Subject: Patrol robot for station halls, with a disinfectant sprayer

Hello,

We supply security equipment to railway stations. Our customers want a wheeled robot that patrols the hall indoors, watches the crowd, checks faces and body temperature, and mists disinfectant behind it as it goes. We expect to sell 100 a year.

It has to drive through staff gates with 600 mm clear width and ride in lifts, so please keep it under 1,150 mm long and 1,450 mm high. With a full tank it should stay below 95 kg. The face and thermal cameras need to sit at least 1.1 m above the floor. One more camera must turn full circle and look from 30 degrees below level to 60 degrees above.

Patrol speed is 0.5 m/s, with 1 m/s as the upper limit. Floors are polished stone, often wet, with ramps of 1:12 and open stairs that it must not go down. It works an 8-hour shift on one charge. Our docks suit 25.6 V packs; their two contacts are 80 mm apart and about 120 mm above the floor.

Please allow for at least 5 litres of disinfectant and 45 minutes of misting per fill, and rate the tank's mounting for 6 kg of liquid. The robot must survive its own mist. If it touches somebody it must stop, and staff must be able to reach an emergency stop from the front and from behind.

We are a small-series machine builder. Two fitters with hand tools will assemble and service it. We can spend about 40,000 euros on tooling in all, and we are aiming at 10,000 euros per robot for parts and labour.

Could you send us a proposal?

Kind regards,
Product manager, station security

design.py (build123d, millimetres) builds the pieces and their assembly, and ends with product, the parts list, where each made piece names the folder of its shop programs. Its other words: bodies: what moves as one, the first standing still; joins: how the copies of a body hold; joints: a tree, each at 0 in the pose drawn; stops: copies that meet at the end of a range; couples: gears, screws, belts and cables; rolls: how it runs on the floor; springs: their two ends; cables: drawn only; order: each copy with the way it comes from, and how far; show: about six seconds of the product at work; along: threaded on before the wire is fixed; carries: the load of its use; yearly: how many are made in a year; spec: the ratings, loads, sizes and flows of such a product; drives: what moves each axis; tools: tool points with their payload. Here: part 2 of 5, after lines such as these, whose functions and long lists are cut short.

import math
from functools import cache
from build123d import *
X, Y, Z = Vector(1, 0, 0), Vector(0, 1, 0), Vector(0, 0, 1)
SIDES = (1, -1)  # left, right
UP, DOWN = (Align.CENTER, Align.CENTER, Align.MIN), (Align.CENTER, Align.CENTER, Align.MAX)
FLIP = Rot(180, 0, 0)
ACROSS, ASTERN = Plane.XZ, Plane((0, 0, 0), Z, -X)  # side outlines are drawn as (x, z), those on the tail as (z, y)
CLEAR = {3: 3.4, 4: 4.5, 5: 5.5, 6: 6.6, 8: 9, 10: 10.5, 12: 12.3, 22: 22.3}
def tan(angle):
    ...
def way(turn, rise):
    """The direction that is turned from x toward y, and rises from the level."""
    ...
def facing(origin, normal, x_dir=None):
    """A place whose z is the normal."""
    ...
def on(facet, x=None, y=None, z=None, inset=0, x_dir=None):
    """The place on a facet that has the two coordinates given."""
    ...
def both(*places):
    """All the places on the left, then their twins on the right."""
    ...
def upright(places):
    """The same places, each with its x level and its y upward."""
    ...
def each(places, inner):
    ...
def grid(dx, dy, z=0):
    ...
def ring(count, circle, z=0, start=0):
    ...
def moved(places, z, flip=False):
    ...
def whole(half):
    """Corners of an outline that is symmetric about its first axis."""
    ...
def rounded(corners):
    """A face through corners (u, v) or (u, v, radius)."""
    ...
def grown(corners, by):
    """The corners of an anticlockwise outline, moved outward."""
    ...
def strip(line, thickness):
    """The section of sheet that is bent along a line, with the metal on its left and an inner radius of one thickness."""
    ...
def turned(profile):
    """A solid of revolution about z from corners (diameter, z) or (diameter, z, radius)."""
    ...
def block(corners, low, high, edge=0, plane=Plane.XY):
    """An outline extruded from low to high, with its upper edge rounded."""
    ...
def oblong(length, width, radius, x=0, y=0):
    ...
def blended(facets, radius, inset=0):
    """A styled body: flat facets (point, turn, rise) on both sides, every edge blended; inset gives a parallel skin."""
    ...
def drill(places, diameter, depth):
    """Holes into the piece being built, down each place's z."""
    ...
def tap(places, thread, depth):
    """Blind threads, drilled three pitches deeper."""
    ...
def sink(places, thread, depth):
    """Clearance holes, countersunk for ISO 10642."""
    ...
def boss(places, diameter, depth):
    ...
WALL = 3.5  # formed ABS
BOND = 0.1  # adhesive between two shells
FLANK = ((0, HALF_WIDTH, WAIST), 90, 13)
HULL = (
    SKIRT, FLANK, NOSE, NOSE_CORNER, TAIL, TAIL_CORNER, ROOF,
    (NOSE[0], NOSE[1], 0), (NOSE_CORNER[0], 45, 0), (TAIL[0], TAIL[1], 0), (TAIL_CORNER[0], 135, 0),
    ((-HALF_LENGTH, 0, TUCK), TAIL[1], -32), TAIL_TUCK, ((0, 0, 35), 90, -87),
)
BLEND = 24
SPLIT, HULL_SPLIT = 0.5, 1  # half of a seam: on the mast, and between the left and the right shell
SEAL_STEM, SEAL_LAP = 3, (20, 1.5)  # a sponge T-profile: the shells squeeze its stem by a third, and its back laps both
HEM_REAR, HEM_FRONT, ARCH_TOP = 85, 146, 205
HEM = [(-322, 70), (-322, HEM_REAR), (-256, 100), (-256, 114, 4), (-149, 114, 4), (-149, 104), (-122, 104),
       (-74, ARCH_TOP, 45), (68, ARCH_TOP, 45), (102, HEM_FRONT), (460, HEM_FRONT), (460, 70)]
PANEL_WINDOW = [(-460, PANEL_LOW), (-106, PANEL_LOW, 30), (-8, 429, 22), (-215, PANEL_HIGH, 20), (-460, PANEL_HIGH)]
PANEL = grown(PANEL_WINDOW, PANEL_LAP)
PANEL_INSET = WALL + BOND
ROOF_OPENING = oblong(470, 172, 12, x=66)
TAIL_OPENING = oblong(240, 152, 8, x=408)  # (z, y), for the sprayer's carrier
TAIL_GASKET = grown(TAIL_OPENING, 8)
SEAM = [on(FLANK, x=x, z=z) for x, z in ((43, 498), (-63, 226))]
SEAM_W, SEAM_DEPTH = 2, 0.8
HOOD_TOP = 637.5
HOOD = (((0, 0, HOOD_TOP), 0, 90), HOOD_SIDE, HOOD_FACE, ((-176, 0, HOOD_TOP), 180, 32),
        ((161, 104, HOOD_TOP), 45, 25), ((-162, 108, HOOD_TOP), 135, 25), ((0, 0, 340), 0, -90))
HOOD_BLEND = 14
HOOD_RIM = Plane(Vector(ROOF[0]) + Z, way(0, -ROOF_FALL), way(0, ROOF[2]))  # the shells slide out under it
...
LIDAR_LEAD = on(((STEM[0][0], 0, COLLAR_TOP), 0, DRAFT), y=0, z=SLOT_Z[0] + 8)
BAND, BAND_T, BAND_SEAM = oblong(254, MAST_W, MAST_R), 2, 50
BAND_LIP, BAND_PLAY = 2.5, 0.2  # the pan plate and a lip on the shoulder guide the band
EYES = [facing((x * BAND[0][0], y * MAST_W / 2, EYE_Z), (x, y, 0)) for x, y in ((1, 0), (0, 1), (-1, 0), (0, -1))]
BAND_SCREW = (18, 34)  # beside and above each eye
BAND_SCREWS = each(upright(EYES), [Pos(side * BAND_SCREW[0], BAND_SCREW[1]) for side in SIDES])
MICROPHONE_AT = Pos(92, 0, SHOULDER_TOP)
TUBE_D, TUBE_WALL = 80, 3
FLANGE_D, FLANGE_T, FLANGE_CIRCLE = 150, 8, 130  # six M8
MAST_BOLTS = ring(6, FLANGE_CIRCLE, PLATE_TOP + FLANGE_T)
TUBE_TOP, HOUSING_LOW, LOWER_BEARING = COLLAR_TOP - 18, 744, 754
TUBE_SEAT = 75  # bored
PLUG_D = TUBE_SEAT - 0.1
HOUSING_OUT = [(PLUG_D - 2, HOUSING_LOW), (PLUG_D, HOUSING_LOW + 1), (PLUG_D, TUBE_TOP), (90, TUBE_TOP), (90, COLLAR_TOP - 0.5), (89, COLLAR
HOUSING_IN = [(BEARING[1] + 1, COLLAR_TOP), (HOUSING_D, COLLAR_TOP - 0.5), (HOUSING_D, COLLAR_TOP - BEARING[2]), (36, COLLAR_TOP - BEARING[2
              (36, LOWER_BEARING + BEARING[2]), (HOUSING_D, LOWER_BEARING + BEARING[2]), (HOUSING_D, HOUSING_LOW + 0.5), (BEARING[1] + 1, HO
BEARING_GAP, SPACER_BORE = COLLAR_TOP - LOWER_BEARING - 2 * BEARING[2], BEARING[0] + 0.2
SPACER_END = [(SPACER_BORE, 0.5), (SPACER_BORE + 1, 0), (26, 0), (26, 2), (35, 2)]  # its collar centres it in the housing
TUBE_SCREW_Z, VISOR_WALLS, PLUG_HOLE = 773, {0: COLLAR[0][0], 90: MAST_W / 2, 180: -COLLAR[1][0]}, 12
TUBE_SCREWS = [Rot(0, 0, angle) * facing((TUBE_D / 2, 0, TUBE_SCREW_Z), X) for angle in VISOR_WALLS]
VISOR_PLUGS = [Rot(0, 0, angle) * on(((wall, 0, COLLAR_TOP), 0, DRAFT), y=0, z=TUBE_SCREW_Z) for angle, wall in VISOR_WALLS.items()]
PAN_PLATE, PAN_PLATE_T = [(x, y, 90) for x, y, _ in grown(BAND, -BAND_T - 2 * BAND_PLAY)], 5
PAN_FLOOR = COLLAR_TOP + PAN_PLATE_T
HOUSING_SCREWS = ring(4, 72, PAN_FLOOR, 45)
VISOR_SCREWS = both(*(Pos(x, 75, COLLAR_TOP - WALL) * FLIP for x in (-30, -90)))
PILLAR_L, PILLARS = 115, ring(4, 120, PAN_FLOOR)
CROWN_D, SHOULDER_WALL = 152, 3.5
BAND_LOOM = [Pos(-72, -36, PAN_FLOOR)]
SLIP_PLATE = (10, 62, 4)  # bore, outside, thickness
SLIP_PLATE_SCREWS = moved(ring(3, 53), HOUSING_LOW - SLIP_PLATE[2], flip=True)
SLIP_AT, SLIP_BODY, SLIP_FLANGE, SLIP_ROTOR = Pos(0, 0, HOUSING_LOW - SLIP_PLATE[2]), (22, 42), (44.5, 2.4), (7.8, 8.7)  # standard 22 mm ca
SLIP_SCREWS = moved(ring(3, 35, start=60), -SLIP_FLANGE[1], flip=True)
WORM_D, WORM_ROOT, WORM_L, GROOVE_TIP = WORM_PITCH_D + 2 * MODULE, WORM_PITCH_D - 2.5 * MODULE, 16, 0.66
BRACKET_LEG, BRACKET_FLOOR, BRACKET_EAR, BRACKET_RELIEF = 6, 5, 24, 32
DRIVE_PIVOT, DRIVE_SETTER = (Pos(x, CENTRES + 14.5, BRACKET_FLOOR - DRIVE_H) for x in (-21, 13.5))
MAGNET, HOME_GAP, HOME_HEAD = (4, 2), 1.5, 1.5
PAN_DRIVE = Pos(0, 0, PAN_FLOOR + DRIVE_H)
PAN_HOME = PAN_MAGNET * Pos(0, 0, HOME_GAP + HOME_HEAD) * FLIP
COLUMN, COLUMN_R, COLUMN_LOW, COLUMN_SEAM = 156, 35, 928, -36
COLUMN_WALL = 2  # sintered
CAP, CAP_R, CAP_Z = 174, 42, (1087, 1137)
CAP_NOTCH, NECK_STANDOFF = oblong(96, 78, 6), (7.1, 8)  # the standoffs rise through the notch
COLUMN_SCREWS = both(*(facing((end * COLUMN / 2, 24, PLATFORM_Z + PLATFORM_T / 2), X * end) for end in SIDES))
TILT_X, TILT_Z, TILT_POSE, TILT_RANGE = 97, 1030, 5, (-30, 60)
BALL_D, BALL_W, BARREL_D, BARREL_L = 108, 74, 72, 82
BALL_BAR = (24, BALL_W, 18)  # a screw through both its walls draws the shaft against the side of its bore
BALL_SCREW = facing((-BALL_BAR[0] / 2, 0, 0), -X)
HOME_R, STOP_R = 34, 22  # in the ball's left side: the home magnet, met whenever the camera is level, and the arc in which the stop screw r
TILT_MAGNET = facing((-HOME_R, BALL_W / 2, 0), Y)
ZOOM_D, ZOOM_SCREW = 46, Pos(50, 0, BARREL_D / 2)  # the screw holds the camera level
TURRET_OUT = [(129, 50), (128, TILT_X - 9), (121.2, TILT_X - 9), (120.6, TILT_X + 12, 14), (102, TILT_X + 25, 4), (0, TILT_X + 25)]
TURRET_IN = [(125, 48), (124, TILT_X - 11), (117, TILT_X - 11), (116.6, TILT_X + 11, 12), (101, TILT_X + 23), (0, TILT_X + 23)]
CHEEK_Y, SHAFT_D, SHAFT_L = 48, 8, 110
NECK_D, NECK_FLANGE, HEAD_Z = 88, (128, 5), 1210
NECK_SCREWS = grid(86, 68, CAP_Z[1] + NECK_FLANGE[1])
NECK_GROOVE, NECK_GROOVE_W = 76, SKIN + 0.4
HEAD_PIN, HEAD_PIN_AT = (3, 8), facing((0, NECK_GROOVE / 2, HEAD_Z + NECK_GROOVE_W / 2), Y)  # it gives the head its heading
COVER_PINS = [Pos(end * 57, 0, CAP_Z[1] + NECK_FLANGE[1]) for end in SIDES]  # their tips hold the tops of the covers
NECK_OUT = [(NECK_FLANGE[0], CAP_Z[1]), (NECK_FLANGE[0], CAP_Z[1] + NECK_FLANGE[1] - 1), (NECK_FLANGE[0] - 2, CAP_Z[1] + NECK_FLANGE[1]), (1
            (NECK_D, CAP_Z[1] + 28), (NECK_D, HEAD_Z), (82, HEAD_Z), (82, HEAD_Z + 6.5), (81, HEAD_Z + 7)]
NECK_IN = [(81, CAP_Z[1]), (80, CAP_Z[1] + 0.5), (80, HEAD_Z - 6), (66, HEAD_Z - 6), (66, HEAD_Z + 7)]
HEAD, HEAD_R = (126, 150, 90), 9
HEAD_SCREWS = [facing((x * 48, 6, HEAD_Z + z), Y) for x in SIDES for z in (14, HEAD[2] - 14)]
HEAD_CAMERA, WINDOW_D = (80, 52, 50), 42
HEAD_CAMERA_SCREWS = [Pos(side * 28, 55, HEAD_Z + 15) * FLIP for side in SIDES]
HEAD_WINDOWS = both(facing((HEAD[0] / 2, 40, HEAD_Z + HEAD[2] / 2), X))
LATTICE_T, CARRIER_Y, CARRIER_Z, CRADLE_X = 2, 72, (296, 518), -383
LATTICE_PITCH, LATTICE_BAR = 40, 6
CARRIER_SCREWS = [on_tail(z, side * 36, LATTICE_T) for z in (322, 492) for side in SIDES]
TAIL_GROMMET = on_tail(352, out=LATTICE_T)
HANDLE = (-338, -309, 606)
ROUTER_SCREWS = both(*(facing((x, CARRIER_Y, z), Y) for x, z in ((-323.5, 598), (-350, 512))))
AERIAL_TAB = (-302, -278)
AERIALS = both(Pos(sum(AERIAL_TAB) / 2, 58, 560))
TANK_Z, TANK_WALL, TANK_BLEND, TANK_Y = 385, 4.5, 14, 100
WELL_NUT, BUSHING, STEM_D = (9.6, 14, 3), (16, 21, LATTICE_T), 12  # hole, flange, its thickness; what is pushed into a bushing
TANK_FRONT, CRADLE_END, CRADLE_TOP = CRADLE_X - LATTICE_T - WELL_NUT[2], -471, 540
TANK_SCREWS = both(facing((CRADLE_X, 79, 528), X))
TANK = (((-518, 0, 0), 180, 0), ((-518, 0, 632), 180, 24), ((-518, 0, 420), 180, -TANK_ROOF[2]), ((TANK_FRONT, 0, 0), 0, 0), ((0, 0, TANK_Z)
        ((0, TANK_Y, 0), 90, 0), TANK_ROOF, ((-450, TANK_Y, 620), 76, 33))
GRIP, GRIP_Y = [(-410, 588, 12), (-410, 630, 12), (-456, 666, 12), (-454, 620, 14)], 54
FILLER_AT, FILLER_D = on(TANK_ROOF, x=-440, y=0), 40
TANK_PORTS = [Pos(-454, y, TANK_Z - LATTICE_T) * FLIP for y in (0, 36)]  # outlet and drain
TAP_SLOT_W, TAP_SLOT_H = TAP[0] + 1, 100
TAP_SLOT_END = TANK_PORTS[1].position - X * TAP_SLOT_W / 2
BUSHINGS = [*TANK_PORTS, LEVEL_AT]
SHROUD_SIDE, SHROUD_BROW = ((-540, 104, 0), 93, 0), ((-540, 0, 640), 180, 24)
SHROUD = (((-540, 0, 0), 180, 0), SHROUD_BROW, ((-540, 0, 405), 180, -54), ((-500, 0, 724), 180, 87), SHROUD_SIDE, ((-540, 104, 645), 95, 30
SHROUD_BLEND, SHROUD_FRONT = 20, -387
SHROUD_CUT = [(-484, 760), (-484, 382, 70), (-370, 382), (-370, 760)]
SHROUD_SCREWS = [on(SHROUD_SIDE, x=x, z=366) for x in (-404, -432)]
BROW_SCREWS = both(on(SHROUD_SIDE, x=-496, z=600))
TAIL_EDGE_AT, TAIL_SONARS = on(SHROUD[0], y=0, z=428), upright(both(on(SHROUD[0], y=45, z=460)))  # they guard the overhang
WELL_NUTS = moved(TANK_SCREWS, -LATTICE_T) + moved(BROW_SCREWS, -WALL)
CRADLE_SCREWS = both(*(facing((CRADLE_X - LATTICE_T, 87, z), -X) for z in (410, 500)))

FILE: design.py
PUMP, PUMP_AT = (76, 38, 40), Pos(-408, -36, TANK_Z - LATTICE_T) * FLIP * Rot(0, 0, 90)
VALVE, VALVE_AT = (34, 38, 40), Pos(-408, 58, TANK_Z - LATTICE_T) * FLIP * Rot(0, 0, 90)
STUDS = [at * Pos(side * (size[0] + FOOT) / 2, 0) for at, size in ((PUMP_AT, PUMP), (VALVE_AT, VALVE)) for side in SIDES]
NOZZLE_AT = on(SHROUD_BROW, y=0, z=684, x_dir=Y)
# The nozzle bottoms in its elbow on a face seal, squeezed by a fifth. A nut outside clamps any wall from 2 to 5 thick
ELBOW_THREAD, ELBOW_SEAT, ELBOW_GLAND, ELBOW_FLOOR = 7, (9, 8), (8.1, 9.2), 15
NOZZLE_FOOT, NOZZLE_NECK, NOZZLE_TIP, NOZZLE_FLATS = -WALL - ELBOW_SEAT[1], 6.5, 9.5, 7
NOZZLE = [(8.8, NOZZLE_FOOT), (8.8, NOZZLE_FOOT + 1.8), (10, NOZZLE_FOOT + 2.4), (10, NOZZLE_NECK), (8.4, NOZZLE_NECK), (8.4, NOZZLE_TIP - 0.5), (7.4, NOZZLE_TIP)]  # M10 x 1
# The core's groove spins the liquid; at 3 bar the orifice gives a cone of mist of 0.1 litres a minute.
CORE_D, CORE_Z, CORE_LEAD, CORE_ROOT, CHAMBER_D, ORIFICE = 4, (1, 6), 2.5, 2.4, 3.5, 0.5
NOZZLE_IN = [(ORIFICE, NOZZLE_TIP), (ORIFICE, 7.4), (CHAMBER_D, 6.5), (CHAMBER_D, CORE_Z[1]), (CORE_D, CORE_Z[1]), (CORE_D, CORE_Z[0]),
             (CORE_D + 0.2, CORE_Z[0] - 0.06), (CORE_D + 0.2, NOZZLE_FOOT)]
CORE_TAIL = 0.4 - WALL - ELBOW_FLOOR  # a light press keeps the core from turning; shoulder and elbow keep it in
CORE = [(1.8, CORE_TAIL), (2.2, CORE_TAIL + 0.2), (2.2, CORE_Z[0]), (CORE_D + 0.02, CORE_Z[0]), (CORE_D + 0.02, CORE_Z[1])]
HOSE, PUSH_IN, FITTING = (6, 4), 15, (11, 8)  # tube, how deep it goes into a push-in fitting, and what stands out of one
OUTLET_PORT, ELBOW_PORT = facing((0, PUSH_IN + 3, 12.5), Y), facing((0, PUSH_IN + 6, -12.5), Y)
PUMP_PORTS = moved([facing((4, PUMP[1] / 2, 12.5), Y), facing((-PUMP[0] / 2, -12, 26), -X)], FITTING[1])  # in, out
VALVE_PORTS = moved([facing((VALVE[0] / 2, -12, 26), X), facing((-8, VALVE[1] / 2, 15), Y)], FITTING[1])  # in, out
HOSE_RISE = [(-468, 66, 368), (-527, 66, 412), (-527, 66, 470), (-527, 0, 580)]  # between tank and shroud


# ---------------------------------------------------------------- body shells and their fittings


def right(shape):
    with BuildPart() as part:
        add(mirror(shape, Plane.XZ, mode=Mode.PRIVATE))
    return part.part


def through(corners):
    """A side outline, extruded right across the robot."""
    return block(corners, -300, 300, plane=ACROSS)


def astern(corners):
    """An outline on the tail, extruded right through it."""
    return block(corners, 150, 450, plane=ASTERN)


@cache
def make_left_shell():
    with BuildPart() as part:
        add(blended(HULL, BLEND))
        add(blended(HULL, BLEND, WALL), mode=Mode.SUBTRACT)
        split(bisect_by=Plane((0, HULL_SPLIT, 0), z_dir=Y))
        split(bisect_by=Plane.XY.offset(HEM_REAR))
        add([through(HEM), through(PANEL_WINDOW), block(ROOF_OPENING, 370, 700)], mode=Mode.SUBTRACT)
        drill([*SONARS, HEAD_LAMP_AT, TAIL_DROP], CLEAR[12], WALL + 1)
        drill([SILL_SCREW], CLEAR[4], WALL + 1)
        drill(SHELL_SCREWS, FLOAT_HOLE, WALL + 1)
        drill(BUMPER_LEADS, 8, WALL + 1)
        start, end = (at.position for at in moved(SEAM, SEAM_W / 2 - SEAM_DEPTH))
        length = (end - start).length
        groove = turned([(0, -SEAM_W / 2), (SEAM_W, -SEAM_W / 2, SEAM_W / 2 - 0.02), (SEAM_W, length + SEAM_W / 2, SEAM_W / 2 - 0.02), (0, length + SEAM_W / 2)])
        add(facing(start, (end - start).normalized()) * groove, mode=Mode.SUBTRACT)
    return part.part


def make_right_shell():
    return right(make_left_shell())


@cache
def make_left_panel():
    with BuildPart() as part:
        add(blended(HULL, BLEND, PANEL_INSET))
        add(blended(HULL, BLEND, PANEL_INSET + WALL), mode=Mode.SUBTRACT)
        split(bisect_by=Plane((0, HULL_SPLIT, 0), z_dir=Y))
        add(through(PANEL), mode=Mode.INTERSECT)
        add(astern(TAIL_OPENING), mode=Mode.SUBTRACT)
        drill([ISOLATOR_AT], CLEAR[22], WALL + 1)
        add(TAIL_SLOT[0] * block(TAIL_SLOT[1], -30, 30), mode=Mode.SUBTRACT)
        drill(each([TAIL_BOARD_AT], LAMP_HOLES), 2.5, WALL + 1)
    return part.part


def make_right_panel():
    return right(make_left_panel())


def seam_layer(outer, inner, width):
    """A strip along the hull's middle, between two insets."""
    with BuildPart() as part:
        add(blended(HULL, BLEND, outer))
        Box(3000, width, 3000, mode=Mode.INTERSECT)
        add(blended(HULL, BLEND, inner), mode=Mode.SUBTRACT)
    return part.part


@cache
def seam_seals():
    """The three lengths of seal between left and right, from tail to nose; two of them step in from shell to panel."""
    (width, t), under = SEAL_LAP, 2 * PANEL_INSET
    with BuildPart() as panel:
        add(seam_layer(under, under + t, width))
        add(astern(TAIL_GASKET), mode=Mode.SUBTRACT)
        add(seam_layer(PANEL_INSET, under, SEAL_STEM))
        add(astern(TAIL_OPENING), mode=Mode.SUBTRACT)
        add(through(PANEL), mode=Mode.INTERSECT)
    with BuildPart() as part:
        add(seam_layer(PANEL_INSET, PANEL_INSET + t, width))
        add(through(PANEL), mode=Mode.SUBTRACT)
        add(seam_layer(SEAM_DEPTH, PANEL_INSET, SEAL_STEM))
        split(bisect_by=Plane.XY.offset(HEM_REAR))
        add([through(HEM), through(PANEL_WINDOW), block(ROOF_OPENING, 370, 700)], mode=Mode.SUBTRACT)
        add(panel.part)
    return part.solids().sort_by(Axis.X)


def make_tail_seal():
    return seam_seals()[0]


def make_crest_seal():
    return seam_seals()[1]


def make_nose_seal():
    return seam_seals()[2]


def make_tail_gasket():
    """A lip seal round the tail's opening, as the panels fold it down on the tail plate."""
    with BuildPart() as part:
        add(astern(TAIL_GASKET))
        add(astern(TAIL_OPENING), mode=Mode.SUBTRACT)
        add(blended(HULL, BLEND, PANEL_INSET + WALL), mode=Mode.INTERSECT)
        split(bisect_by=Plane(on_tail(CARRIER_Z[0])))
    return part.part


def make_hood_seal():
    """A lip seal under the hood's rim, as it lies on the shells."""
    with BuildPart() as part:
        for inset, mode in ((0, Mode.ADD), (WALL, Mode.SUBTRACT)):
            extrude(section(blended(HOOD, HOOD_BLEND, inset), HOOD_RIM, mode=Mode.PRIVATE).faces(), 2 * WALL, dir=-HOOD_RIM.z_dir, mode=mode)
        add(blended(HULL, BLEND), mode=Mode.SUBTRACT)
    return part.part


def make_hood():
    """It stands on its rim."""
    with BuildPart() as part:
        add(HOOD_RIM.to_local_coords(hood()))
    return part.part


def hood():
    with BuildPart() as part:
        add(blended(HOOD, HOOD_BLEND))
        add(blended(HOOD, HOOD_BLEND, WALL), mode=Mode.SUBTRACT)
        split(bisect_by=HOOD_RIM)
        add([at * block(outline, -50, 50) for at, outline in (HOOD_OPENING, SCREEN_WINDOW)], mode=Mode.SUBTRACT)
        drill(HOOD_SCREWS, CLEAR[5], WALL + 1)
        drill(BUTTONS.values(), CLEAR[22], WALL + 1)
        drill([*BARS, POD_AT, *LIDAR_KEY_HOLES], LAMP_PLUG, WALL + 1)
        drill(each(BARS, BAR_SCREWS) + each([POD_AT], POD_SCREWS), CLEAR[3], WALL + 1)
    return part.part


def make_chin():
    with BuildPart() as part:
        add(blended(CHIN, CHIN_BLEND))
        add(blended(CHIN, CHIN_BLEND, WALL), mode=Mode.SUBTRACT)
        split(bisect_by=Plane.XY.offset(CHIN_TOP), keep=Keep.BOTTOM)
        split(bisect_by=Plane.YZ.offset(CHIN_REAR))
        for side in SIDES:
            add(block([(x, side * y, r) for x, y, r in CHIN_ARCH], 0, CHIN_ARCH_TOP), mode=Mode.SUBTRACT)
        drill(CHIN_SCREWS, CLEAR[4], WALL + 1)
        drill(CONTACTS + FAR_DROPS + CHIN_DROPS, CLEAR[12], WALL + 1)
        drill(SEAT_KEY_HOLES, KEY_HOLE, WALL + 1)
    return part.part


def overlay(inset, thickness):
    """A layer that lies on the hull."""
    with BuildPart() as part:
        add(blended(HULL, BLEND, inset - BOND - thickness))
        add(blended(HULL, BLEND, inset - BOND), mode=Mode.SUBTRACT)
    return part.part


@cache
def make_left_head_lens():
    with BuildPart() as part:
        add(overlay(0, HEAD_LENS_T))
        add(through(HEAD_LENS), mode=Mode.INTERSECT)
        split(bisect_by=Plane((0, HEAD_LENS_Y, 0), z_dir=Y))
        drill(moved([HEAD_LAMP_AT], HEAD_LENS_T + 1), 22, HEAD_LENS_T + 2)
    return part.part


def make_right_head_lens():
    return right(make_left_head_lens())


def make_nose_strip():
    """Half of the dark strip between the head lamps."""
    return block(NOSE_STRIP, 0, HEAD_LENS_T)


def make_flash():
    """The dark strip that runs back from each head lamp."""
    return block(FLASH, 0, FLASH_T)


def make_valance():
    """The black skirt between wheel arch and chin."""
    return block(VALANCE, 0, FLASH_T)


@cache
def make_left_tail_lens():
    with BuildPart() as part:
        add(overlay(PANEL_INSET, TAIL_LENS_T))
        add(through(TAIL_LENS), mode=Mode.INTERSECT)
        split(bisect_by=Plane((0, TAIL_LENS_Y, 0), z_dir=Y))
        drill(moved(TAIL_LAMP_SCREWS, -WALL - BOARD_T), 1.7, 4.9)
    return part.part


def make_right_tail_lens():
    return right(make_left_tail_lens())


@cache
def make_bar_lens():
    with BuildPart() as part:
        add(block(oblong(*BAR[:2], 6), 0, BAR[2], 3))
        add(block(oblong(BAR[0] - 4, BAR[1] - 4, 3), 0, BAR[2] - 2), mode=Mode.SUBTRACT)
        seats = moved(BAR_SCREWS, -WALL - BOARD_T)
        boss(seats, 7, BAR[2] - BOARD_T - 1)
        drill(seats, 2.3, BAR[2] - BOARD_T - 1.3)
    return part.part


POD_SECTION = Plane((0, 0, 0), Y, X)
POD_EYE = facing((0, (POD[0][0] + POD[2][0]) / 2, POD[2][1] / 2), Vector(0, -POD[2][1], POD[2][0] - POD[0][0]).normalized())


def make_pod():
    """The visor on the hood, whose depth camera looks at the floor ahead."""
    with BuildPart() as part:
        add(block(POD, -POD_W / 2, POD_W / 2, plane=POD_SECTION))
        fillet(part.edges().filter_by(lambda e: abs(abs(e.center().X) - POD_W / 2) < 0.01 and e.center().Z > 1), 2)
        add(block([(-20, 0), (30, 0), (-2, 32), (-20, 12)], -38, 38, plane=POD_SECTION), mode=Mode.SUBTRACT)
        add(POD_EYE * block(oblong(70, 20, 4), -16, 1), mode=Mode.SUBTRACT)
        drill(moved(POD_SCREWS, -WALL), 2.3, 12)
    return part.part


def safety_edge(body, z, thickness):
    """A bought safety edge, bent right round a body."""
    with BuildPart() as part:
        waist = section(body, Plane.XY.offset(z), mode=Mode.PRIVATE)
        extrude(offset(waist, thickness, mode=Mode.PRIVATE).faces(), BUMPER_H / 2, both=True)
        fillet(part.edges().filter_by(lambda e: abs(e.center().Z - z) > 1), thickness / 2)
        extrude(waist.faces(), BUMPER_H, both=True, mode=Mode.SUBTRACT)
    return part.part


def make_bumper(end, side):
    """The safety edge of one shell's front (end 1) or rear (-1)."""
    with BuildPart() as part:
        add(safety_edge(blended(HULL, BLEND), BUMPER_Z, BUMPER_T))
        split(bisect_by=Plane((end * BUMPER_END, 0, 0), z_dir=X * end))
        split(bisect_by=Plane((0, side * HULL_SPLIT, 0), z_dir=Y * side))
    return part.part


# ---------------------------------------------------------------- mast covers


def collar_core(corners, low, high):
    """A drafted block, one edge radius inside the skin, that runs on under its trim line at low; the outline is that at the visor's top."""
    foot = low - TRIM
    outline = rounded(grown(corners, (COLLAR_TOP - foot) * tan(DRAFT) - FORMED_R))
    with BuildPart() as part:
        extrude((Plane.XY.offset(foot) * outline).faces(), high - FORMED_R - foot, dir=Z, taper=DRAFT)
    return part.part


@cache
def collar_body(inset):
    """Foot, plinth and stem, solid; with an inset, their room."""
    floor, top = SLOT_Z[0], SLOT_Z[1] + TRIM
    with BuildPart() as part:
        add(collar_core(COLLAR, HOOD_TOP, top))
        add(collar_core(STEM, HOOD_TOP, top), mode=Mode.INTERSECT)
        add([collar_core(COLLAR, HOOD_TOP, floor - PLINTH[1]), collar_core(grown(COLLAR, -PLINTH[0]), HOOD_TOP, floor)])
        offset(amount=FORMED_R + COVE, kind=Kind.ARC)
        offset(amount=-COVE - inset, kind=Kind.ARC)
    return part.part


@cache
def visor_body(inset):
    with BuildPart() as part:
        add(collar_core(COLLAR, SLOT_Z[1], COLLAR_TOP))
        offset(amount=FORMED_R - inset, kind=Kind.ARC)
    return part.part


def make_collar():
    with BuildPart() as part:
        add(collar_body(0))
        add(collar_body(WALL), mode=Mode.SUBTRACT)
        split(bisect_by=Plane.XY.offset(HOOD_TOP + COLLAR_GAPS[0]))
        split(bisect_by=Plane.XY.offset(SLOT_Z[1] - COLLAR_GAPS[1]), keep=Keep.BOTTOM)
        drill(LIDAR_SCREWS, CLEAR[5], WALL)
        drill(moved([LIDAR_LEAD], 1), 10, WALL + 2)
        drill(moved([STOP_AT], 1), CLEAR[22], WALL + 2)
    return part.part


def make_visor():
    with BuildSketch() as vent:
        SlotOverall(*VENT)
    with BuildPart() as part:
        add(visor_body(0))
        add([visor_body(WALL), block(VISOR_OPENING, COLLAR_TOP - WALL, COLLAR_TOP)], mode=Mode.SUBTRACT)
        split(bisect_by=Plane.XY.offset(SLOT_Z[1]))
        extrude([at * vent.face() for at in VENTS], -WALL, mode=Mode.SUBTRACT)
        drill(VISOR_SCREWS, CLEAR[4], WALL)
        drill(moved(VISOR_PLUGS, 1), PLUG_HOLE, WALL + 2)
    return part.part


def make_soffit():
    """It closes the visor over the lidar."""
    low, high = SLOT_Z[1], SLOT_Z[1] + SKIN
    with BuildPart() as part:
        add(block(grown(COLLAR, (COLLAR_TOP - high) * tan(DRAFT) - WALL - BOND), low, high))
        add(block(SOFFIT_OPENING, low, high), mode=Mode.SUBTRACT)
    return part.part


@cache
def make_band():
    """One of two like halves. Four screws free it, and it slides off sideways from pan drive, clutch and cameras."""
    seam = [(-MAST_W, BAND_SEAM - BAND_PLAY), (0, BAND_SEAM - BAND_PLAY), (0, -BAND_SEAM - BAND_PLAY), (MAST_W, -BAND_SEAM - BAND_PLAY)]
    with BuildPart() as part:
        add(block(BAND, COLLAR_TOP, BAND_TOP - BAND_PLAY))
        add(block(grown(BAND, -BAND_T), COLLAR_TOP, BAND_TOP), mode=Mode.SUBTRACT)
        drill(EYES, CLEAR[22], BAND_T)
        drill(BAND_SCREWS, CLEAR[3], BAND_T)
        add(block([*seam, (MAST_W, MAST_W), (-MAST_W, MAST_W)], COLLAR_TOP, BAND_TOP), mode=Mode.SUBTRACT)
    return part.part


@cache
def shoulder_body(inset):
    top, crown = SHOULDER_TOP - inset, CROWN_D - 2 * inset
    with BuildPart() as part:
        add(block(grown(BAND, -inset), BAND_TOP, top, 20 - inset))
        add(turned([(0, top - 1), (crown + 2, top - 1), (crown, COLUMN_LOW - 1 - inset), (0, COLUMN_LOW - 1 - inset)]))
    return part.part


def make_shoulder():
    """The covers' seam runs on over it; a lug over each eye takes the band's screws."""
    wall, seats = SHOULDER_WALL, moved(PILLARS, COLUMN_LOW - 1 - PAN_FLOOR)
    with BuildPart() as lip:
        add(block(grown(BAND, -BAND_T - BAND_PLAY), BAND_TOP - BAND_LIP, BAND_TOP))
        add(block(grown(BAND, -2 * BAND_T), BAND_TOP - BAND_LIP, BAND_TOP), mode=Mode.SUBTRACT)
    with BuildPart() as part:
        add(shoulder_body(0))
        with Locations((COLUMN_SEAM, 0, BAND_TOP)):
            Box(2 * SPLIT, MAST_W, COLUMN_LOW - BAND_TOP, align=UP, mode=Mode.SUBTRACT)
        add(shoulder_body(SEAM_DEPTH))
        add(shoulder_body(wall), mode=Mode.SUBTRACT)
        add(lip.part)
        with Locations(*each(upright(EYES), [Pos(0, BAND_SCREW[1] + 5, -BAND_T)])):
            Box(2 * BAND_SCREW[0] + 12, 22, 7, align=DOWN)
        drill(BAND_SCREWS, 2.3, BAND_T + 7)
        boss(seats, 9, COLUMN_LOW - 1 - PAN_FLOOR - PILLAR_L)
        drill(seats, CLEAR[4], 6)
        drill([Pos(0, 0, COLUMN_LOW)], 52, 6)
        drill([MICROPHONE_AT], CLEAR[12], wall)
        drill([PAN_HOME], CLEAR[6], wall)
    return part.part


ALONG = facing((0, 0, TILT_Z), X)


@cache
def cover_body(inset):
    """Column, cap and turret of the pan housing, solid; with an inset, their room."""
    column, cap, turret = COLUMN - 2 * inset, CAP - 2 * inset, TURRET_IN if inset else TURRET_OUT
    with BuildPart() as part:
        add(block(oblong(column, column, COLUMN_R - inset), COLUMN_LOW, CAP_Z[0] + inset))
        add(block(oblong(cap, cap, CAP_R - inset), CAP_Z[0] + inset, CAP_Z[1] - BOND - inset, 9 - inset))
        add(ALONG * turned([*turret, (0, turret[0][1])]))
    return part.part


def make_cover(end):
    """The front (end 1) or rear (-1) cover."""
    with BuildPart() as part:
        add(cover_body(0))
        add(cover_body(COLUMN_WALL), mode=Mode.SUBTRACT)
        add(block(CAP_NOTCH, CAP_Z[1] - 10, CAP_Z[1]), mode=Mode.SUBTRACT)
        add(block(whole([(TILT_X + 47, BALL_W / 2 + 1.5), (TILT_X - 9, BALL_W / 2 + 1.5)]), TILT_Z - 70, TILT_Z + 70), mode=Mode.SUBTRACT)
        drill(COLUMN_SCREWS, CLEAR[3], COLUMN_WALL)
        drill(COVER_PINS, CLEAR[4], NECK_FLANGE[1] + COLUMN_WALL + 3)
        split(bisect_by=Plane((COLUMN_SEAM + end * SPLIT, 0, 0), z_dir=X * end))
    return part.part


def make_front_cover():
    return make_cover(1)


def make_rear_cover():
    return make_cover(-1)


def make_camera_ball():
    """The lens barrel points along x, and the tilt shaft lies along y."""
    forward = facing((0, 0, 0), X)
    with BuildPart() as room:
        Sphere(BALL_D / 2 - SKIN, rotation=(90, 0, 0))
        Box(BALL_D, BALL_W - 2 * SKIN, BALL_D, mode=Mode.INTERSECT)
    with BuildPart() as part:
        Sphere(BALL_D / 2, rotation=(90, 0, 0))
        Box(BALL_D + 2, BALL_W, BALL_D + 2, mode=Mode.INTERSECT)
        add(forward * turned([(0, 20), (BARREL_D, 20), (BARREL_D, BARREL_L - 14), (BARREL_D - 4, BARREL_L, 1), (0, BARREL_L)]))
        add(room.part, mode=Mode.SUBTRACT)
        Box(*BALL_BAR)
        add(forward * turned([(0, 14), (54, 14), (54, BARREL_L - 6), (60, BARREL_L - 6), (60, BARREL_L - 2), (63, BARREL_L - 2), (63, BARREL_L), (0, BARREL_L)]), mode=Mode.SUBTRACT)
        drill([facing((-BALL_D / 2 - 1, 0, 0), -X)], 36, 20)
        drill([facing((0, BALL_W / 2, 0), Y)], SHAFT_D + 0.2, BALL_W)
        drill([BALL_SCREW], CLEAR[3], BALL_BAR[0])
        boss(moved([ZOOM_SCREW], -SKIN), 10, (BARREL_D - ZOOM_D) / 2 - SKIN)
        sink([ZOOM_SCREW], 3, (BARREL_D - ZOOM_D) / 2)
        drill([TILT_MAGNET], MAGNET[0] + 0.2, MAGNET[1])
        with BuildSketch(ACROSS.offset(-BALL_W / 2)):
            with BuildLine(mode=Mode.PRIVATE) as arc:
                CenterArc((0, 0), STOP_R, 180 - TILT_RANGE[1], TILT_RANGE[1] - TILT_RANGE[0])
            SlotArc(arc.wire(), CLEAR[6])
        extrude(amount=SKIN, mode=Mode.SUBTRACT)
    return part.part


def make_neck():
    with BuildPart() as part:
        add(turned(NECK_OUT + NECK_IN[::-1]))
        add(turned([(NECK_GROOVE, HEAD_Z), (NECK_D, HEAD_Z), (NECK_D, HEAD_Z + NECK_GROOVE_W), (NECK_GROOVE, HEAD_Z + NECK_GROOVE_W)]), mode=Mode.SUBTRACT)
        drill(NECK_SCREWS, CLEAR[4], NECK_FLANGE[1])
        drill(COVER_PINS, 4, NECK_FLANGE[1])
        drill([HEAD_PIN_AT], HEAD_PIN[0] - TIGHT, HEAD_PIN[1])
    return part.part


@cache
def head():
    """Both halves of the head, before they are parted; they clamp the neck's groove."""
    with BuildPart() as part:
        with Locations((0, 0, HEAD_Z + HEAD[2] / 2)):
            Box(*HEAD)
        fillet(part.edges(), HEAD_R)
        offset(part.part, -SKIN, mode=Mode.SUBTRACT)
        boss(moved(HEAD_SCREWS, HEAD[1] / 2 - 8), 12, HEAD[1] - 4)
        seats = both(*HEAD_CAMERA_SCREWS)
        boss(moved(seats, 14), 12, 19)
        drill(moved(seats, 16), 8, 16)
        drill(seats, CLEAR[4], 5)
        drill(moved(HEAD_SCREWS, 80), 8, 80)
        drill(HEAD_SCREWS, 4, 6)
        drill(HEAD_SCREWS, 2.8, 20)
        drill([Pos(0, 0, HEAD_Z + SKIN)], NECK_GROOVE, SKIN)
        with Locations(HEAD_PIN_AT):
            Box(HEAD_PIN[0] + 0.1, 2 * SKIN, HEAD_PIN[1] + 1, mode=Mode.SUBTRACT)
        drill(HEAD_WINDOWS, WINDOW_D, 1.5)
        drill(HEAD_WINDOWS, WINDOW_D - 6, SKIN)
    return part.part


def make_head_half(side):
    with BuildPart() as part:
        add(head())
        split(bisect_by=Plane((0, side * SPLIT, 0), z_dir=Y * side))
    return part.part


def make_left_head():
    return make_head_half(1)


def make_right_head():
    return make_head_half(-1)


# ---------------------------------------------------------------- sprayer


def sharp(solid, edge):
    middle = edge.position_at(0.5)
    normals = [face.normal_at(middle) for face in solid.faces() if any(edge.is_same(own) for own in face.edges())]
    return len(normals) == 2 and normals[0].dot(normals[1]) < 0.99


@cache
def tank_body(inset):
    with BuildPart() as part:
        add(blended(TANK, TANK_BLEND, inset))
        for side in SIDES:
            grip = block(grown(GRIP, inset), -TANK_Y - 20, inset - GRIP_Y, 6 + inset, ACROSS)
            add(grip if side > 0 else right(grip), mode=Mode.SUBTRACT)
        fillet([edge for edge in part.edges() if sharp(part.part, edge)], 6 - inset)
    return part.part


def make_tank():
    with BuildPart() as part:
        add(tank_body(0))
        add(tank_body(TANK_WALL), mode=Mode.SUBTRACT)
        drill([FILLER_AT], FILLER_D, TANK_WALL + 1)
        drill(BUSHINGS, BUSHING[0], BUSHING[2] + TANK_WALL + 1)
        drill(WELL_NUTS, WELL_NUT[0], WELL_NUT[2] + TANK_WALL + 1)
    return part.part

def make_shroud():
    with BuildPart() as part:
        add(blended(SHROUD, SHROUD_BLEND))
        add(blended(SHROUD, SHROUD_BLEND, WALL), mode=Mode.SUBTRACT)
        split(bisect_by=Plane.YZ.offset(SHROUD_FRONT), keep=Keep.BOTTOM)
        add(through(SHROUD_CUT), mode=Mode.SUBTRACT)
        drill(both(*SHROUD_SCREWS), CLEAR[4], WALL + 1)
        drill(BROW_SCREWS, CLEAR[5], WALL + 1)
        drill([NOZZLE_AT], CLEAR[10], WALL + 1)
        drill(TAIL_SONARS, CLEAR[12], WALL + 1)
        drill([TAIL_EDGE_AT], 8, WALL + 1)
        with Locations(TAP_SLOT_END):
            Box(SHROUD_FRONT - TAP_SLOT_END.X, TAP_SLOT_W, TAP_SLOT_H, align=(Align.MIN, Align.CENTER, Align.MAX), mode=Mode.SUBTRACT)
    return part.part


def make_tail_bumper():
    with BuildPart() as part:
        add(safety_edge(blended(SHROUD, SHROUD_BLEND), TAIL_EDGE_AT.position.Z, BUMPER_T))
        split(bisect_by=Plane.YZ.offset(TAIL_EDGE_END), keep=Keep.BOTTOM)
    return part.part


def make_carrier():
    """A lattice basket: its base lies on the tail plate, and its two wings reach back to the tank's cradle."""
    t, bend = LATTICE_T, 2 * LATTICE_T
    low, high = (on_tail(z, out=bend).position for z in CARRIER_Z)
    back, top, tab = CRADLE_X + bend, CARRIER_Z[1] + t, AERIALS[0].position.Z - bend
    wing = [(back, low.Z), (low.X, low.Z), (high.X, high.Z), (AERIAL_TAB[1], top + 16), (AERIAL_TAB[1], tab), (HANDLE[1], tab), (HANDLE[1], HANDLE[2], 5), (HANDLE[0], HANDLE[2], 5), (HANDLE[0], top), (back, top)]
    field = [(back + 9, low.Z + 26), (high.X - 19, top - 16), (back + 9, top - 16)]
    with BuildSketch() as holes:
        with Locations(*[(back + 24 + (i + j % 2 / 2) * LATTICE_PITCH, top - 30 - j * LATTICE_PITCH / 2) for i in range(-1, 4) for j in range(-1, 10)]):
            Rectangle(*2 * [LATTICE_PITCH / math.sqrt(2) - LATTICE_BAR], rotation=45)
        add(rounded(field), mode=Mode.INTERSECT)
    openings = [face for face in holes.faces() if face.area > 50] + rounded(oblong(HANDLE[1] - HANDLE[0] - 12, 62, 4, x=sum(HANDLE[:2]) / 2, y=558)).faces()
    openings += rounded(oblong(18, 22, 3, x=AERIAL_TAB[0] + 8, y=top + 13)).faces()
    with BuildPart() as half:
        base = Plane(on_tail(CARRIER_Z[0]))
        section_plane = Plane(base.origin, Y, base.x_dir)
        extrude((section_plane * strip([(0, 0), (CARRIER_Y, 0), (CARRIER_Y, bend + 0.5)], t)).faces(), (high - low).length, dir=base.x_dir)
        add(block(wing, -CARRIER_Y, t - CARRIER_Y, plane=ACROSS))
        extrude([ACROSS.offset(-CARRIER_Y) * face for face in openings], t, dir=-Y, mode=Mode.SUBTRACT)
        extrude((Plane.XY.offset(TANK_Z + 8) * strip([(back + 1, CARRIER_Y), (CRADLE_X + t, CARRIER_Y), (CRADLE_X + t, 96)], t)).faces(), top - TANK_Z - 12, dir=Z)
        extrude((Plane.YZ.offset(AERIAL_TAB[0]) * strip([(CARRIER_Y, tab - 1), (CARRIER_Y, tab + bend), (50, tab + bend)], t)).faces(), AERIAL_TAB[1] - AERIAL_TAB[0], dir=X)
    with BuildPart() as part:
        add([half.part, right(half.part)])
        add(on_tail(425) * block(oblong(96, 100, 8), -1, t + 1), mode=Mode.SUBTRACT)
        drill([TAIL_GROMMET], GROMMET_D + 10, t)
        drill(CARRIER_SCREWS, CLEAR[6], t)
        drill(ROUTER_SCREWS, CLEAR[4], t)
        drill(AERIALS, CLEAR[6], t)
        drill(CRADLE_SCREWS, CLINCH[5][0], 2 * t)
    return part.part


def make_cradle():
    """The tank's back plate and shelf, with an ear on each side for the shroud."""
    t = LATTICE_T
    ear = Plane(on(SHROUD_SIDE, x=-440, z=TANK_Z, inset=WALL, x_dir=X))
    with BuildPart() as part:
        extrude((ACROSS * strip([(CRADLE_END, TANK_Z - t), (CRADLE_X, TANK_Z - t), (CRADLE_X, CRADLE_TOP)], t)).faces(), 96, both=True)
        left = extrude((Plane(ear.origin, ear.y_dir, ear.x_dir) * strip([(27, 0), (0, 0), (0, -14)], t)).faces(), 45, dir=ear.x_dir, mode=Mode.PRIVATE)
        add([left, right(left)])
        drill(CRADLE_SCREWS + TANK_SCREWS, CLEAR[5], t)
        drill(both(*SHROUD_SCREWS), CLINCH[4][0], WALL + t)
        drill(TANK_PORTS, BUSHING[1] + 2, t)
        drill(STUDS, 4, t)
    return part.part


def make_nozzle():
    with BuildPart() as part:
        add(turned(NOZZLE + NOZZLE_IN))
        with Locations(*ring(2, NOZZLE_FLATS + 4, NOZZLE_NECK)):
            Box(4, 10, NOZZLE_TIP - NOZZLE_NECK, align=UP, mode=Mode.SUBTRACT)
    return part.part


def groove_turn(root_d, outside_d, lead):
    """One right-handed turn of a groove with flanks of 20 degrees; it starts on +x at z = 0."""
    root, crest = root_d / 2, outside_d / 2 + 0.2
    flank = GROOVE_TIP / 2 + (crest - root) * tan(20)
    groove = ACROSS * rounded([(root, -GROOVE_TIP / 2), (crest, -flank), (crest, flank), (root, GROOVE_TIP / 2)])
    with BuildPart() as turn:
        sweep(groove.faces(), Edge.make_helix(lead, lead, (root + crest) / 2), is_frenet=True)
    return turn.part


def make_swirl_core():
    turn = groove_turn(CORE_ROOT, CORE_D, CORE_LEAD)
    with BuildPart() as part:
        add(turned([(0, CORE_TAIL), *CORE, (0, CORE_Z[1])]))
        for k in range(3):
            add(Pos(0, 0, k * CORE_LEAD) * turn, mode=Mode.SUBTRACT)
    return part.part


# ---------------------------------------------------------------- chassis


def ears(size, z=FOOT_T):
    """The screws in the two mounting ears of a bought unit."""
    return [Pos(side * (size[0] + FOOT) / 2, 0, z) for side in SIDES]


def deck_ears(z):
    return [at * ear for at, size in DECK_UNITS for ear in ears(size, z)]


def grille(places, depth):
    """Five slots that no finger passes."""
    with BuildSketch() as slots:
        for y, length in ((-18, 30), (-9, 46), (0, 50), (9, 46), (18, 30)):
            with Locations((0, y)):
                SlotOverall(length, 5)
    extrude([at * face for at in places for face in slots.faces()], -depth, mode=Mode.SUBTRACT)


def make_deck():
    with BuildPart() as part:
        add(block(DECK, DECK_Z, DECK_TOP))
        sill = strip([(SKIRT_Y - 3 * DECK_T, DECK_Z), (SKIRT_Y, DECK_Z), (SKIRT_Y, 138)], DECK_T)
        left = extrude((Plane.YZ.offset(DECK_WING[0]) * sill).faces(), DECK_WING[1] - DECK_WING[0], dir=X, mode=Mode.PRIVATE)
        add([left, right(left)])
        grille(FILTERS + SPEAKERS, DECK_T)
        drill(moved(each(CASTORS, grid(*CASTOR_HOLES)) + POSTS, DECK_TOP) + each(ARMS, SEAT_SCREWS), CLEAR[8], DECK_T)
        drill(both(*TOWER_SCREWS) + TAIL_FOOT_SCREWS, CLEAR[6], DECK_T)
        drill(CHIN_SCREWS + both(SILL_SCREW), 4, WALL + DECK_T)
        drill(each(FILTERS, grid(FAN_HOLES, FAN_HOLES)) + each(SPEAKERS, grid(SPEAKER_HOLES, SPEAKER_HOLES)) + deck_ears(0) + [EARTH], 4, DECK_T)
    return part.part


@cache
def make_rail():
    length, width, height = RAIL
    with BuildPart() as part:
        with BuildSketch(Plane.YZ):
            RectangleRounded(width, height, 2 * RAIL_WALL)
            RectangleRounded(width - 2 * RAIL_WALL, height - 2 * RAIL_WALL, RAIL_WALL, mode=Mode.SUBTRACT)
        extrude(amount=length / 2, both=True)
        drill([Pos(at.position.X, 0, height / 2) for at in STRAP_SCREWS[:2]], 3.3, RAIL_WALL)
    return part.part


@cache
def make_cross_member():
    line = [(-SKIRT_Y, CROSS_TOP), (-SKIRT_Y, RAIL_TOP), (SKIRT_Y, RAIL_TOP), (SKIRT_Y, CROSS_TOP)]
    with BuildPart() as part:
        extrude((Plane.YZ * strip(line, DECK_T)).faces(), CROSS_W / 2, both=True)
        drill(both(facing((0, SKIRT_Y, SKIRT_SCREW_Z), Y)), 4, DECK_T)
    return part.part


def make_beam(end):
    """A plate across the rails' front (end 1) or rear (-1); its lips stand behind the safety edges, and lead a bump past the shells' screws."""
    reach, lips, rim = 3 * STEEL, [], []
    for (point, turn, _), y, length in BEAM_LIPS[end]:
        out, along = way(turn, 0), way(turn + 90 * end, 0)
        start = on((point, turn, 0), y=y, z=RAIL_TOP, inset=WALL + BEAM_GAP).position
        lips.append((Plane(start, out, out.cross(Z)) * strip([(-reach, 0), (0, 0), (0, BEAM_TOP - RAIL_TOP)], STEEL), length, along))
        rim += [tuple(start - out * reach + along * step)[:2] for step in (0, length)]
    root = [(end * BEAM_ROOT, RAIL_Y + RAIL[1]), (end * BEAM_ROOT, BEAM_NOTCH[1]), (end * BEAM_NOTCH[0], BEAM_NOTCH[1], 5)]
    with BuildPart() as half:
        add(block([(rim[0][0], 0), *rim, *root, (end * BEAM_NOTCH[0], 0)][::end], RAIL_TOP, RAIL_TOP + STEEL))
        for lip, length, along in lips:
            extrude(lip.faces(), length, dir=along)
    with BuildPart() as part:
        add([half.part, right(half.part)])
    return part.part


def make_nose_beam():
    return make_beam(1)


def make_tail_beam():
    return make_beam(-1)


def make_battery_tray():
    """Its lips stop the battery at both ends; the strap holds it down and across."""
    x = BATTERY[0] / 2 + 0.5 + STRAP_T
    with BuildPart() as part:
        extrude((ACROSS * strip([(-x, BATTERY_LIP), (-x, -STRAP_T), (x, -STRAP_T), (x, BATTERY_LIP)], STRAP_T)).faces(), BATTERY[1] / 2 - 8, both=True)
    return part.part


def make_strap():
    y = BATTERY[1] / 2 + 0.5
    line = [(-RAIL_Y - 10, RAIL_TOP), (-y, RAIL_TOP), (-y, STRAP_TOP), (y, STRAP_TOP), (y, RAIL_TOP), (RAIL_Y + 10, RAIL_TOP)]
    with BuildPart() as part:
        extrude((Plane.YZ.offset(BATTERY_X) * strip(line, STRAP_T)).faces(), STRAP_W / 2, both=True)
        drill(STRAP_SCREWS, CLEAR[4], STRAP_T)
    return part.part


def make_tail_plate():
    """It closes the tail between the panels, and leads the sprayer's weight into deck and posts."""
    knee = on(TAIL_PLATE_FACE, x=TAIL_LEG_X, y=0, inset=TAIL_PLATE_INSET).position
    tab_x = TAIL_TAB_SCREWS[0].position.X
    line = [(tab_x, TAIL_TAB_Z), (tab_x, TAIL_SHELF_Z), (on_tail(TAIL_SHELF_Z).position.X, TAIL_SHELF_Z), (knee.X, knee.Z), (TAIL_LEG_X, DECK_TOP), (TAIL_FOOT_X, DECK_TOP)]
    leg, plate, shelf = (width / 2 for width in TAIL_WIDTHS)
    with BuildPart() as part:
        extrude((ACROSS * strip(line, STEEL)).faces(), plate, both=True)
        for side in SIDES:
            add(on_tail(TAIL_SHELF_Z - 12) * block(oblong(400, 200, 4, 200, side * (shelf + 100)), -300, 50), mode=Mode.SUBTRACT)
            add(on_tail(knee.Z + 12) * block(oblong(400, 200, 4, -200, side * (leg + 100)), -300, 50), mode=Mode.SUBTRACT)
        add(block(oblong(84, 90, 10, x=-168), TAIL_SHELF_Z - STEEL, TAIL_SHELF_Z), mode=Mode.SUBTRACT)
        drill([TAIL_GROMMET], GROMMET_D, LATTICE_T + STEEL)
        drill(CARRIER_SCREWS, CLINCH[6][0], LATTICE_T + STEEL)
        drill(TAIL_FOOT_SCREWS, CLEAR[6], DECK_T + STEEL)
        drill(TAIL_TAB_SCREWS, CLEAR[5], STEEL)
    return part.part


# ---------------------------------------------------------------- suspension and hub wheel


@cache
def make_swing_arm():
    tail, nose, eye = ARM_ENDS
    with BuildPart() as part:
        add(block([(tail, ARM_LOW), (nose, ARM_LOW, eye), (nose, ARM_TOP, eye), (tail, ARM_TOP)], -ARM_W / 2, ARM_W / 2, plane=ACROSS))
        drill(moved([PIVOT], ARM_W / 2), BUSH_D, ARM_W)
        drill(SADDLE_SCREWS, CLEAR[8], ARM_H)
        drill([Pos(SPRING_X, 0, ARM_TOP)], BOLT_HOLE, ARM_H)
        drill([Pos(SPRING_X, 0, ARM_TOP)], *SPRING_SEAT)
    return part.part


@cache
def make_saddle():
    """It nips the axle's flats against the arm, and reaches down to the tie bar."""
    with BuildPart() as part:
        with Locations((0, 0, ARM_LOW)):
            Box(*SADDLE, align=DOWN)
            Box(SADDLE_SLOT, ARM_W, AXLE_FLATS - SADDLE_NIP, align=DOWN, mode=Mode.SUBTRACT)
        tap(SADDLE_THREADS, 8, SADDLE_THREAD)
    return part.part


def make_tie_bar():
    with BuildPart() as part:
        with Locations((0, 0, TIE_TOP)):
            Box(*TIE_BAR, align=DOWN)
        drill(each(ARMS, TIE_BOLTS), CLEAR[8], TIE_BAR[2])
    return part.part


@cache
def make_pivot_seat():
    with BuildPart() as part:
        with Locations((ARM_REACH, 0, DECK_TOP)):
            Box(*SEAT, align=UP)
        with Locations((ARM_REACH, 0, DECK_TOP + SEAT_FLOOR)):
            Box(SEAT[0], SEAT_GAP, SEAT[2], align=UP, mode=Mode.SUBTRACT)
        drill(moved([PIVOT], SEAT[1] / 2), PIN_D, SEAT[1])
        drill(SEAT_SCREWS, 8, DECK_T + SEAT_FLOOR)
    return part.part


def grooved_pin(diameter, length, groove_z, groove):
    """A pin about z = 0, with a groove (diameter, width) for an E-clip at each end."""
    half = [(diameter, groove_z), (groove[0], groove_z), (groove[0], groove_z + groove[1]), (diameter, groove_z + groove[1]),
            (diameter, length / 2 - 0.5), (diameter - 1, length / 2), (0, length / 2)]
    return turned([*((d, -z) for d, z in reversed(half)), *half])


@cache
def make_pivot_pin():
    return grooved_pin(PIN_D - PIN_PLAY, PIN_L, SEAT[1] / 2, PIN_GROOVE)


@cache
def make_bush():
    return turned([*BUSH_OUT, *BUSH_IN])


@cache
def make_spring():
    return tube(SPRING["outer"] - 2 * SPRING["wire"], SPRING["outer"], 0, SPRING["fitted_length"])


@cache
def make_spring_tower():
    back, foot, top = TOWER_Y
    line = [(top, SPRING_TOP + DECK_T), (back, SPRING_TOP + DECK_T), (back, DECK_TOP), (foot, DECK_TOP)]
    with BuildPart() as part:
        extrude((Plane.YZ * strip(line, DECK_T)).faces(), TOWER_L / 2, both=True)
        drill(CLAMP_HOLES, CLAMP_STUD, DECK_T)
        add(through(oblong(2 * AXLE_NOTCH[0], 40, 5, y=DECK_TOP)), mode=Mode.SUBTRACT)
        drill([Pos(side * SPRING_X, ARM_Y, SPRING_TOP + DECK_T) for side in SIDES], CLEAR[8], DECK_T)
        drill(each(ARMS[:1], moved(SADDLE_SCREWS, SPRING_TOP + DECK_T - ARM_TOP)), KEY_HOLE, DECK_T)
        drill(TOWER_SCREWS, CLEAR[6], 2 * DECK_T)
    return part.part


@cache
def make_axle():
    with BuildPart() as part:
        add(turned([(0, AXLE_END), *AXLE, (0, AXLE[-1][1])]))
        drill([Pos(0, 0, AXLE_END) * FLIP], AXLE_BORE, AXLE_DEPTH)
        for side in SIDES:
            with BuildSketch(Plane((side * LEAD_SLOT[1], 0, sum(LEAD_SLOT_Z) / 2), Z, X * side)):
                SlotCenterToCenter(LEAD_SLOT_Z[1] - LEAD_SLOT_Z[0], LEAD_SLOT[0])
            extrude(amount=AXLE_FLANGE[0] / 2, mode=Mode.SUBTRACT)
        drill(moved(STATOR_SCREWS, -STATOR_WEB - 4), 4, AXLE_FLANGE[2] - AXLE_FLANGE[1])
        with Locations(*[(0, side * (AXLE_FLATS / 2 + 2), ARM_Y - WHEELS[0].position.Y) for side in SIDES]):
            Box(2 * BEARING[0], 4, ARM_W + 0.2, mode=Mode.SUBTRACT)
    return part.part


@cache
def make_drum():
    with BuildPart() as part:
        add(turned(DRUM_OUT + DRUM_IN[::-1]))
        tap(moved(COVER_SCREWS, -COVER_T), 4, 12)
        tap(HUB_THREADS, 4, 10)
    return part.part


@cache
def make_wheel_cover():
    with BuildPart() as part:
        add(turned(COVER_OUT + COVER_IN))
        add(tube(O_GROOVE[0], RIM_D, *O_GROOVE[1:]), mode=Mode.SUBTRACT)
        drill(COVER_SCREWS, CLEAR[4], COVER_T)
    return part.part


# ---------------------------------------------------------------- body frame


def post_holes(end):
    """Where tray, tail plate, rafter and stay are screwed to a front (end 1) or rear (-1) post that stands at the origin."""
    heights = COMPUTER_TRAY_HOLES if end > 0 else (*POWER_TRAY_HOLES, TAIL_TAB_SCREWS[0].position.Z)
    across = [RAFTER_AT * RAFTER_SCREWS[end < 0], *(STAY_SCREWS if end < 0 else [])]
    return [facing((end * POST / 2, 0, z), X * end) for z in heights], [facing((0, POST / 2, at.position.Z), Y) for at in across]


def fuse_holes():
    """On both sides of a front post, so that it fits left and right."""
    return both(*each([FUSE_AT], ears(FUSE, 0)))


def make_post(end):
    blind, across = post_holes(end)
    with BuildPart() as part:
        with Locations((0, 0, DECK_TOP)):
            Box(POST, POST, POST_L, align=UP)
        tap([Pos(0, 0, DECK_TOP) * FLIP, Pos(0, 0, DECK_TOP + POST_L)], 8, 18)
        tap(blind, 5, 11)
        drill(across, 5, POST)
        if end > 0:
            tap(fuse_holes(), 4, 8)
    return part.part


@cache
def make_front_post():
    return make_post(1)


@cache
def make_rear_post():
    return make_post(-1)


@cache
def make_rafter():
    """An angle across two posts; the white rim rests on it."""
    line = [(RAFTER_FLANGE, -RAFTER_FLANGE * tan(CROWN)), (0, 0), (0, -RAFTER_LEG)]
    with BuildPart() as part:
        extrude((Plane.YZ * strip(line, STEEL)).faces(), RAFTER_L / 2, both=True)
        drill(RAFTER_SCREWS, CLEAR[5], STEEL)
    return part.part


@cache
def make_stay():
    """It holds the top of a shell to the rear post."""
    foot, end, top = STAY_Z
    flank = [(on(FLANK, x=0, z=z, inset=WALL).position.Y, z) for z in (end, top)]
    with BuildPart() as part:
        extrude((Plane.YZ * strip([*flank, (POST_SIDE, top), (POST_SIDE, foot)], DECK_T)).faces(), STAY_W / 2, both=True)
        drill(STAY_SCREWS, CLEAR[5], DECK_T)
        drill([FLANK_SCREW], 4, WALL + DECK_T)
    return part.part


def make_top_plate():
    with BuildPart() as part:
        add(block(TOP_PLATE, PLATE_TOP - PLATE_T, PLATE_TOP))
        add(block(oblong(LOOM_SLOT[2], LOOM_SLOT[1], 7, x=LOOM_SLOT[0]), PLATE_TOP - PLATE_T, PLATE_TOP), mode=Mode.SUBTRACT)
        drill([Pos(0, 0, PLATE_TOP)], 60, PLATE_T)
        drill(grid(*POST_PITCH, PLATE_TOP) + moved(MAST_BOLTS, -FLANGE_T), CLEAR[8], PLATE_T)
        drill([MAST.inverse() * at for at in HOOD_SCREWS], 5, WALL + PLATE_T)
    return part.part


def tray_screws(heights):
    return [Pos(side * POST_PITCH[1] / 2, z) for z in heights for side in SIDES]


def tray(size, heights, lips):
    """A panel with a stiffening lip on each side, toward its face (lips 1) or its back (-1); z = 0 is the face."""
    width, low, high = size
    line = [(x * lips * width / 2, lips * z - TRAY_T / 2) for x, z in ((-1, 22), (-1, -TRAY_T / 2), (1, -TRAY_T / 2), (1, 22))]
    with BuildPart() as part:
        extrude((ACROSS.offset(-low) * strip(line, TRAY_T)).faces(), high - low, dir=Y)
        drill(tray_screws(heights), CLEAR[5], TRAY_T)
    return part.part


def make_power_tray():
    with BuildPart() as part:
        add(tray(POWER_TRAY_SIZE, POWER_TRAY_HOLES, 1))
        drill(each(DRIVERS, ears(DRIVER, 0)) + moved(DIN_SCREWS, -DIN[3]), 4, TRAY_T)
        drill(each([MOTION_AT], MOTION_HOLES), STANDOFF_D, TRAY_T)
    return part.part


def make_computer_tray():
    with BuildPart() as part:
        add(tray(COMPUTER_TRAY_SIZE, COMPUTER_TRAY_HOLES, -1))
        for side in SIDES:
            add(block(oblong(100, 2 * TRAY_TONGUE[1], 5, side * (TRAY_TONGUE[0] / 2 + 50), COMPUTER_TRAY_SIZE[2]), -30, 0), mode=Mode.SUBTRACT)
        drill(each([COMPUTER_AT], ears(COMPUTER, 0)) + each([NETWORK_AT], ears(NETWORK, 0)), 4, TRAY_T)
    return part.part


def bare_board(size, holes):
    with BuildPart() as part:
        add(block(oblong(*size, 2), 0, BOARD_T))
        drill(moved(holes, BOARD_T), 3.2, BOARD_T)
    return part.part


def make_motion_board():
    return bare_board(MOTION_BOARD, MOTION_HOLES)


@cache
def make_lamp_board():
    return bare_board(LAMP_BOARD, LAMP_HOLES)


# ---------------------------------------------------------------- mast, pan and tilt


def tube(bore, outside, low, high):
    return turned([(bore, low), (outside, low), (outside, high), (bore, high)])


def make_mast_foot():
    with BuildPart() as part:
        add(tube(60, FLANGE_D, PLATE_TOP, PLATE_TOP + FLANGE_T))
        drill(MAST_BOLTS, CLEAR[8], FLANGE_T)
    return part.part


def make_mast_tube():
    with BuildPart() as part:
        add(tube(TUBE_D - 2 * TUBE_WALL, TUBE_D, PLATE_TOP + FLANGE_T, TUBE_TOP))
        drill([Pos(0, 0, TUBE_TOP)], TUBE_SEAT, TUBE_TOP - HOUSING_LOW + 2)
        drill(TUBE_SCREWS, CLEAR[5], TUBE_WALL + 1)
    return part.part


def make_pan_housing():
    with BuildPart() as part:
        add(turned(HOUSING_OUT + HOUSING_IN))
        tap(moved(HOUSING_SCREWS, -PAN_PLATE_T), 5, 9)
        tap(moved(TUBE_SCREWS, (PLUG_D - TUBE_D) / 2), 5, 10.5)
        tap(moved(SLIP_PLATE_SCREWS, -SLIP_PLATE[2]), 3, 7.5)
    return part.part


def make_bearing_spacer():
    return turned([*SPACER_END, *((d, BEARING_GAP - z) for d, z in reversed(SPACER_END))])


def make_slip_plate():
    with BuildPart() as part:
        add(tube(*SLIP_PLATE[:2], HOUSING_LOW - SLIP_PLATE[2], HOUSING_LOW))
        drill(SLIP_PLATE_SCREWS, CLEAR[3], SLIP_PLATE[2])
        drill(each([SLIP_AT], SLIP_SCREWS), 4, SLIP_FLANGE[1] + SLIP_PLATE[2])
    return part.part


def make_pan_plate():
    with BuildPart() as part:
        add(block(PAN_PLATE, COLLAR_TOP, PAN_FLOOR))
        drill([Pos(0, 0, PAN_FLOOR)], 54, PAN_PLATE_T)
        drill(BAND_LOOM, 30, PAN_PLATE_T)
        drill(PILLARS + moved(VISOR_SCREWS, -WALL) + moved([PAN_DRIVE * DRIVE_PIVOT], -BRACKET_FLOOR), 4, PAN_PLATE_T)
        drill(moved([PAN_DRIVE * DRIVE_SETTER], -BRACKET_FLOOR), 5, PAN_PLATE_T)
        sink(HOUSING_SCREWS, 5, PAN_PLATE_T)
    return part.part
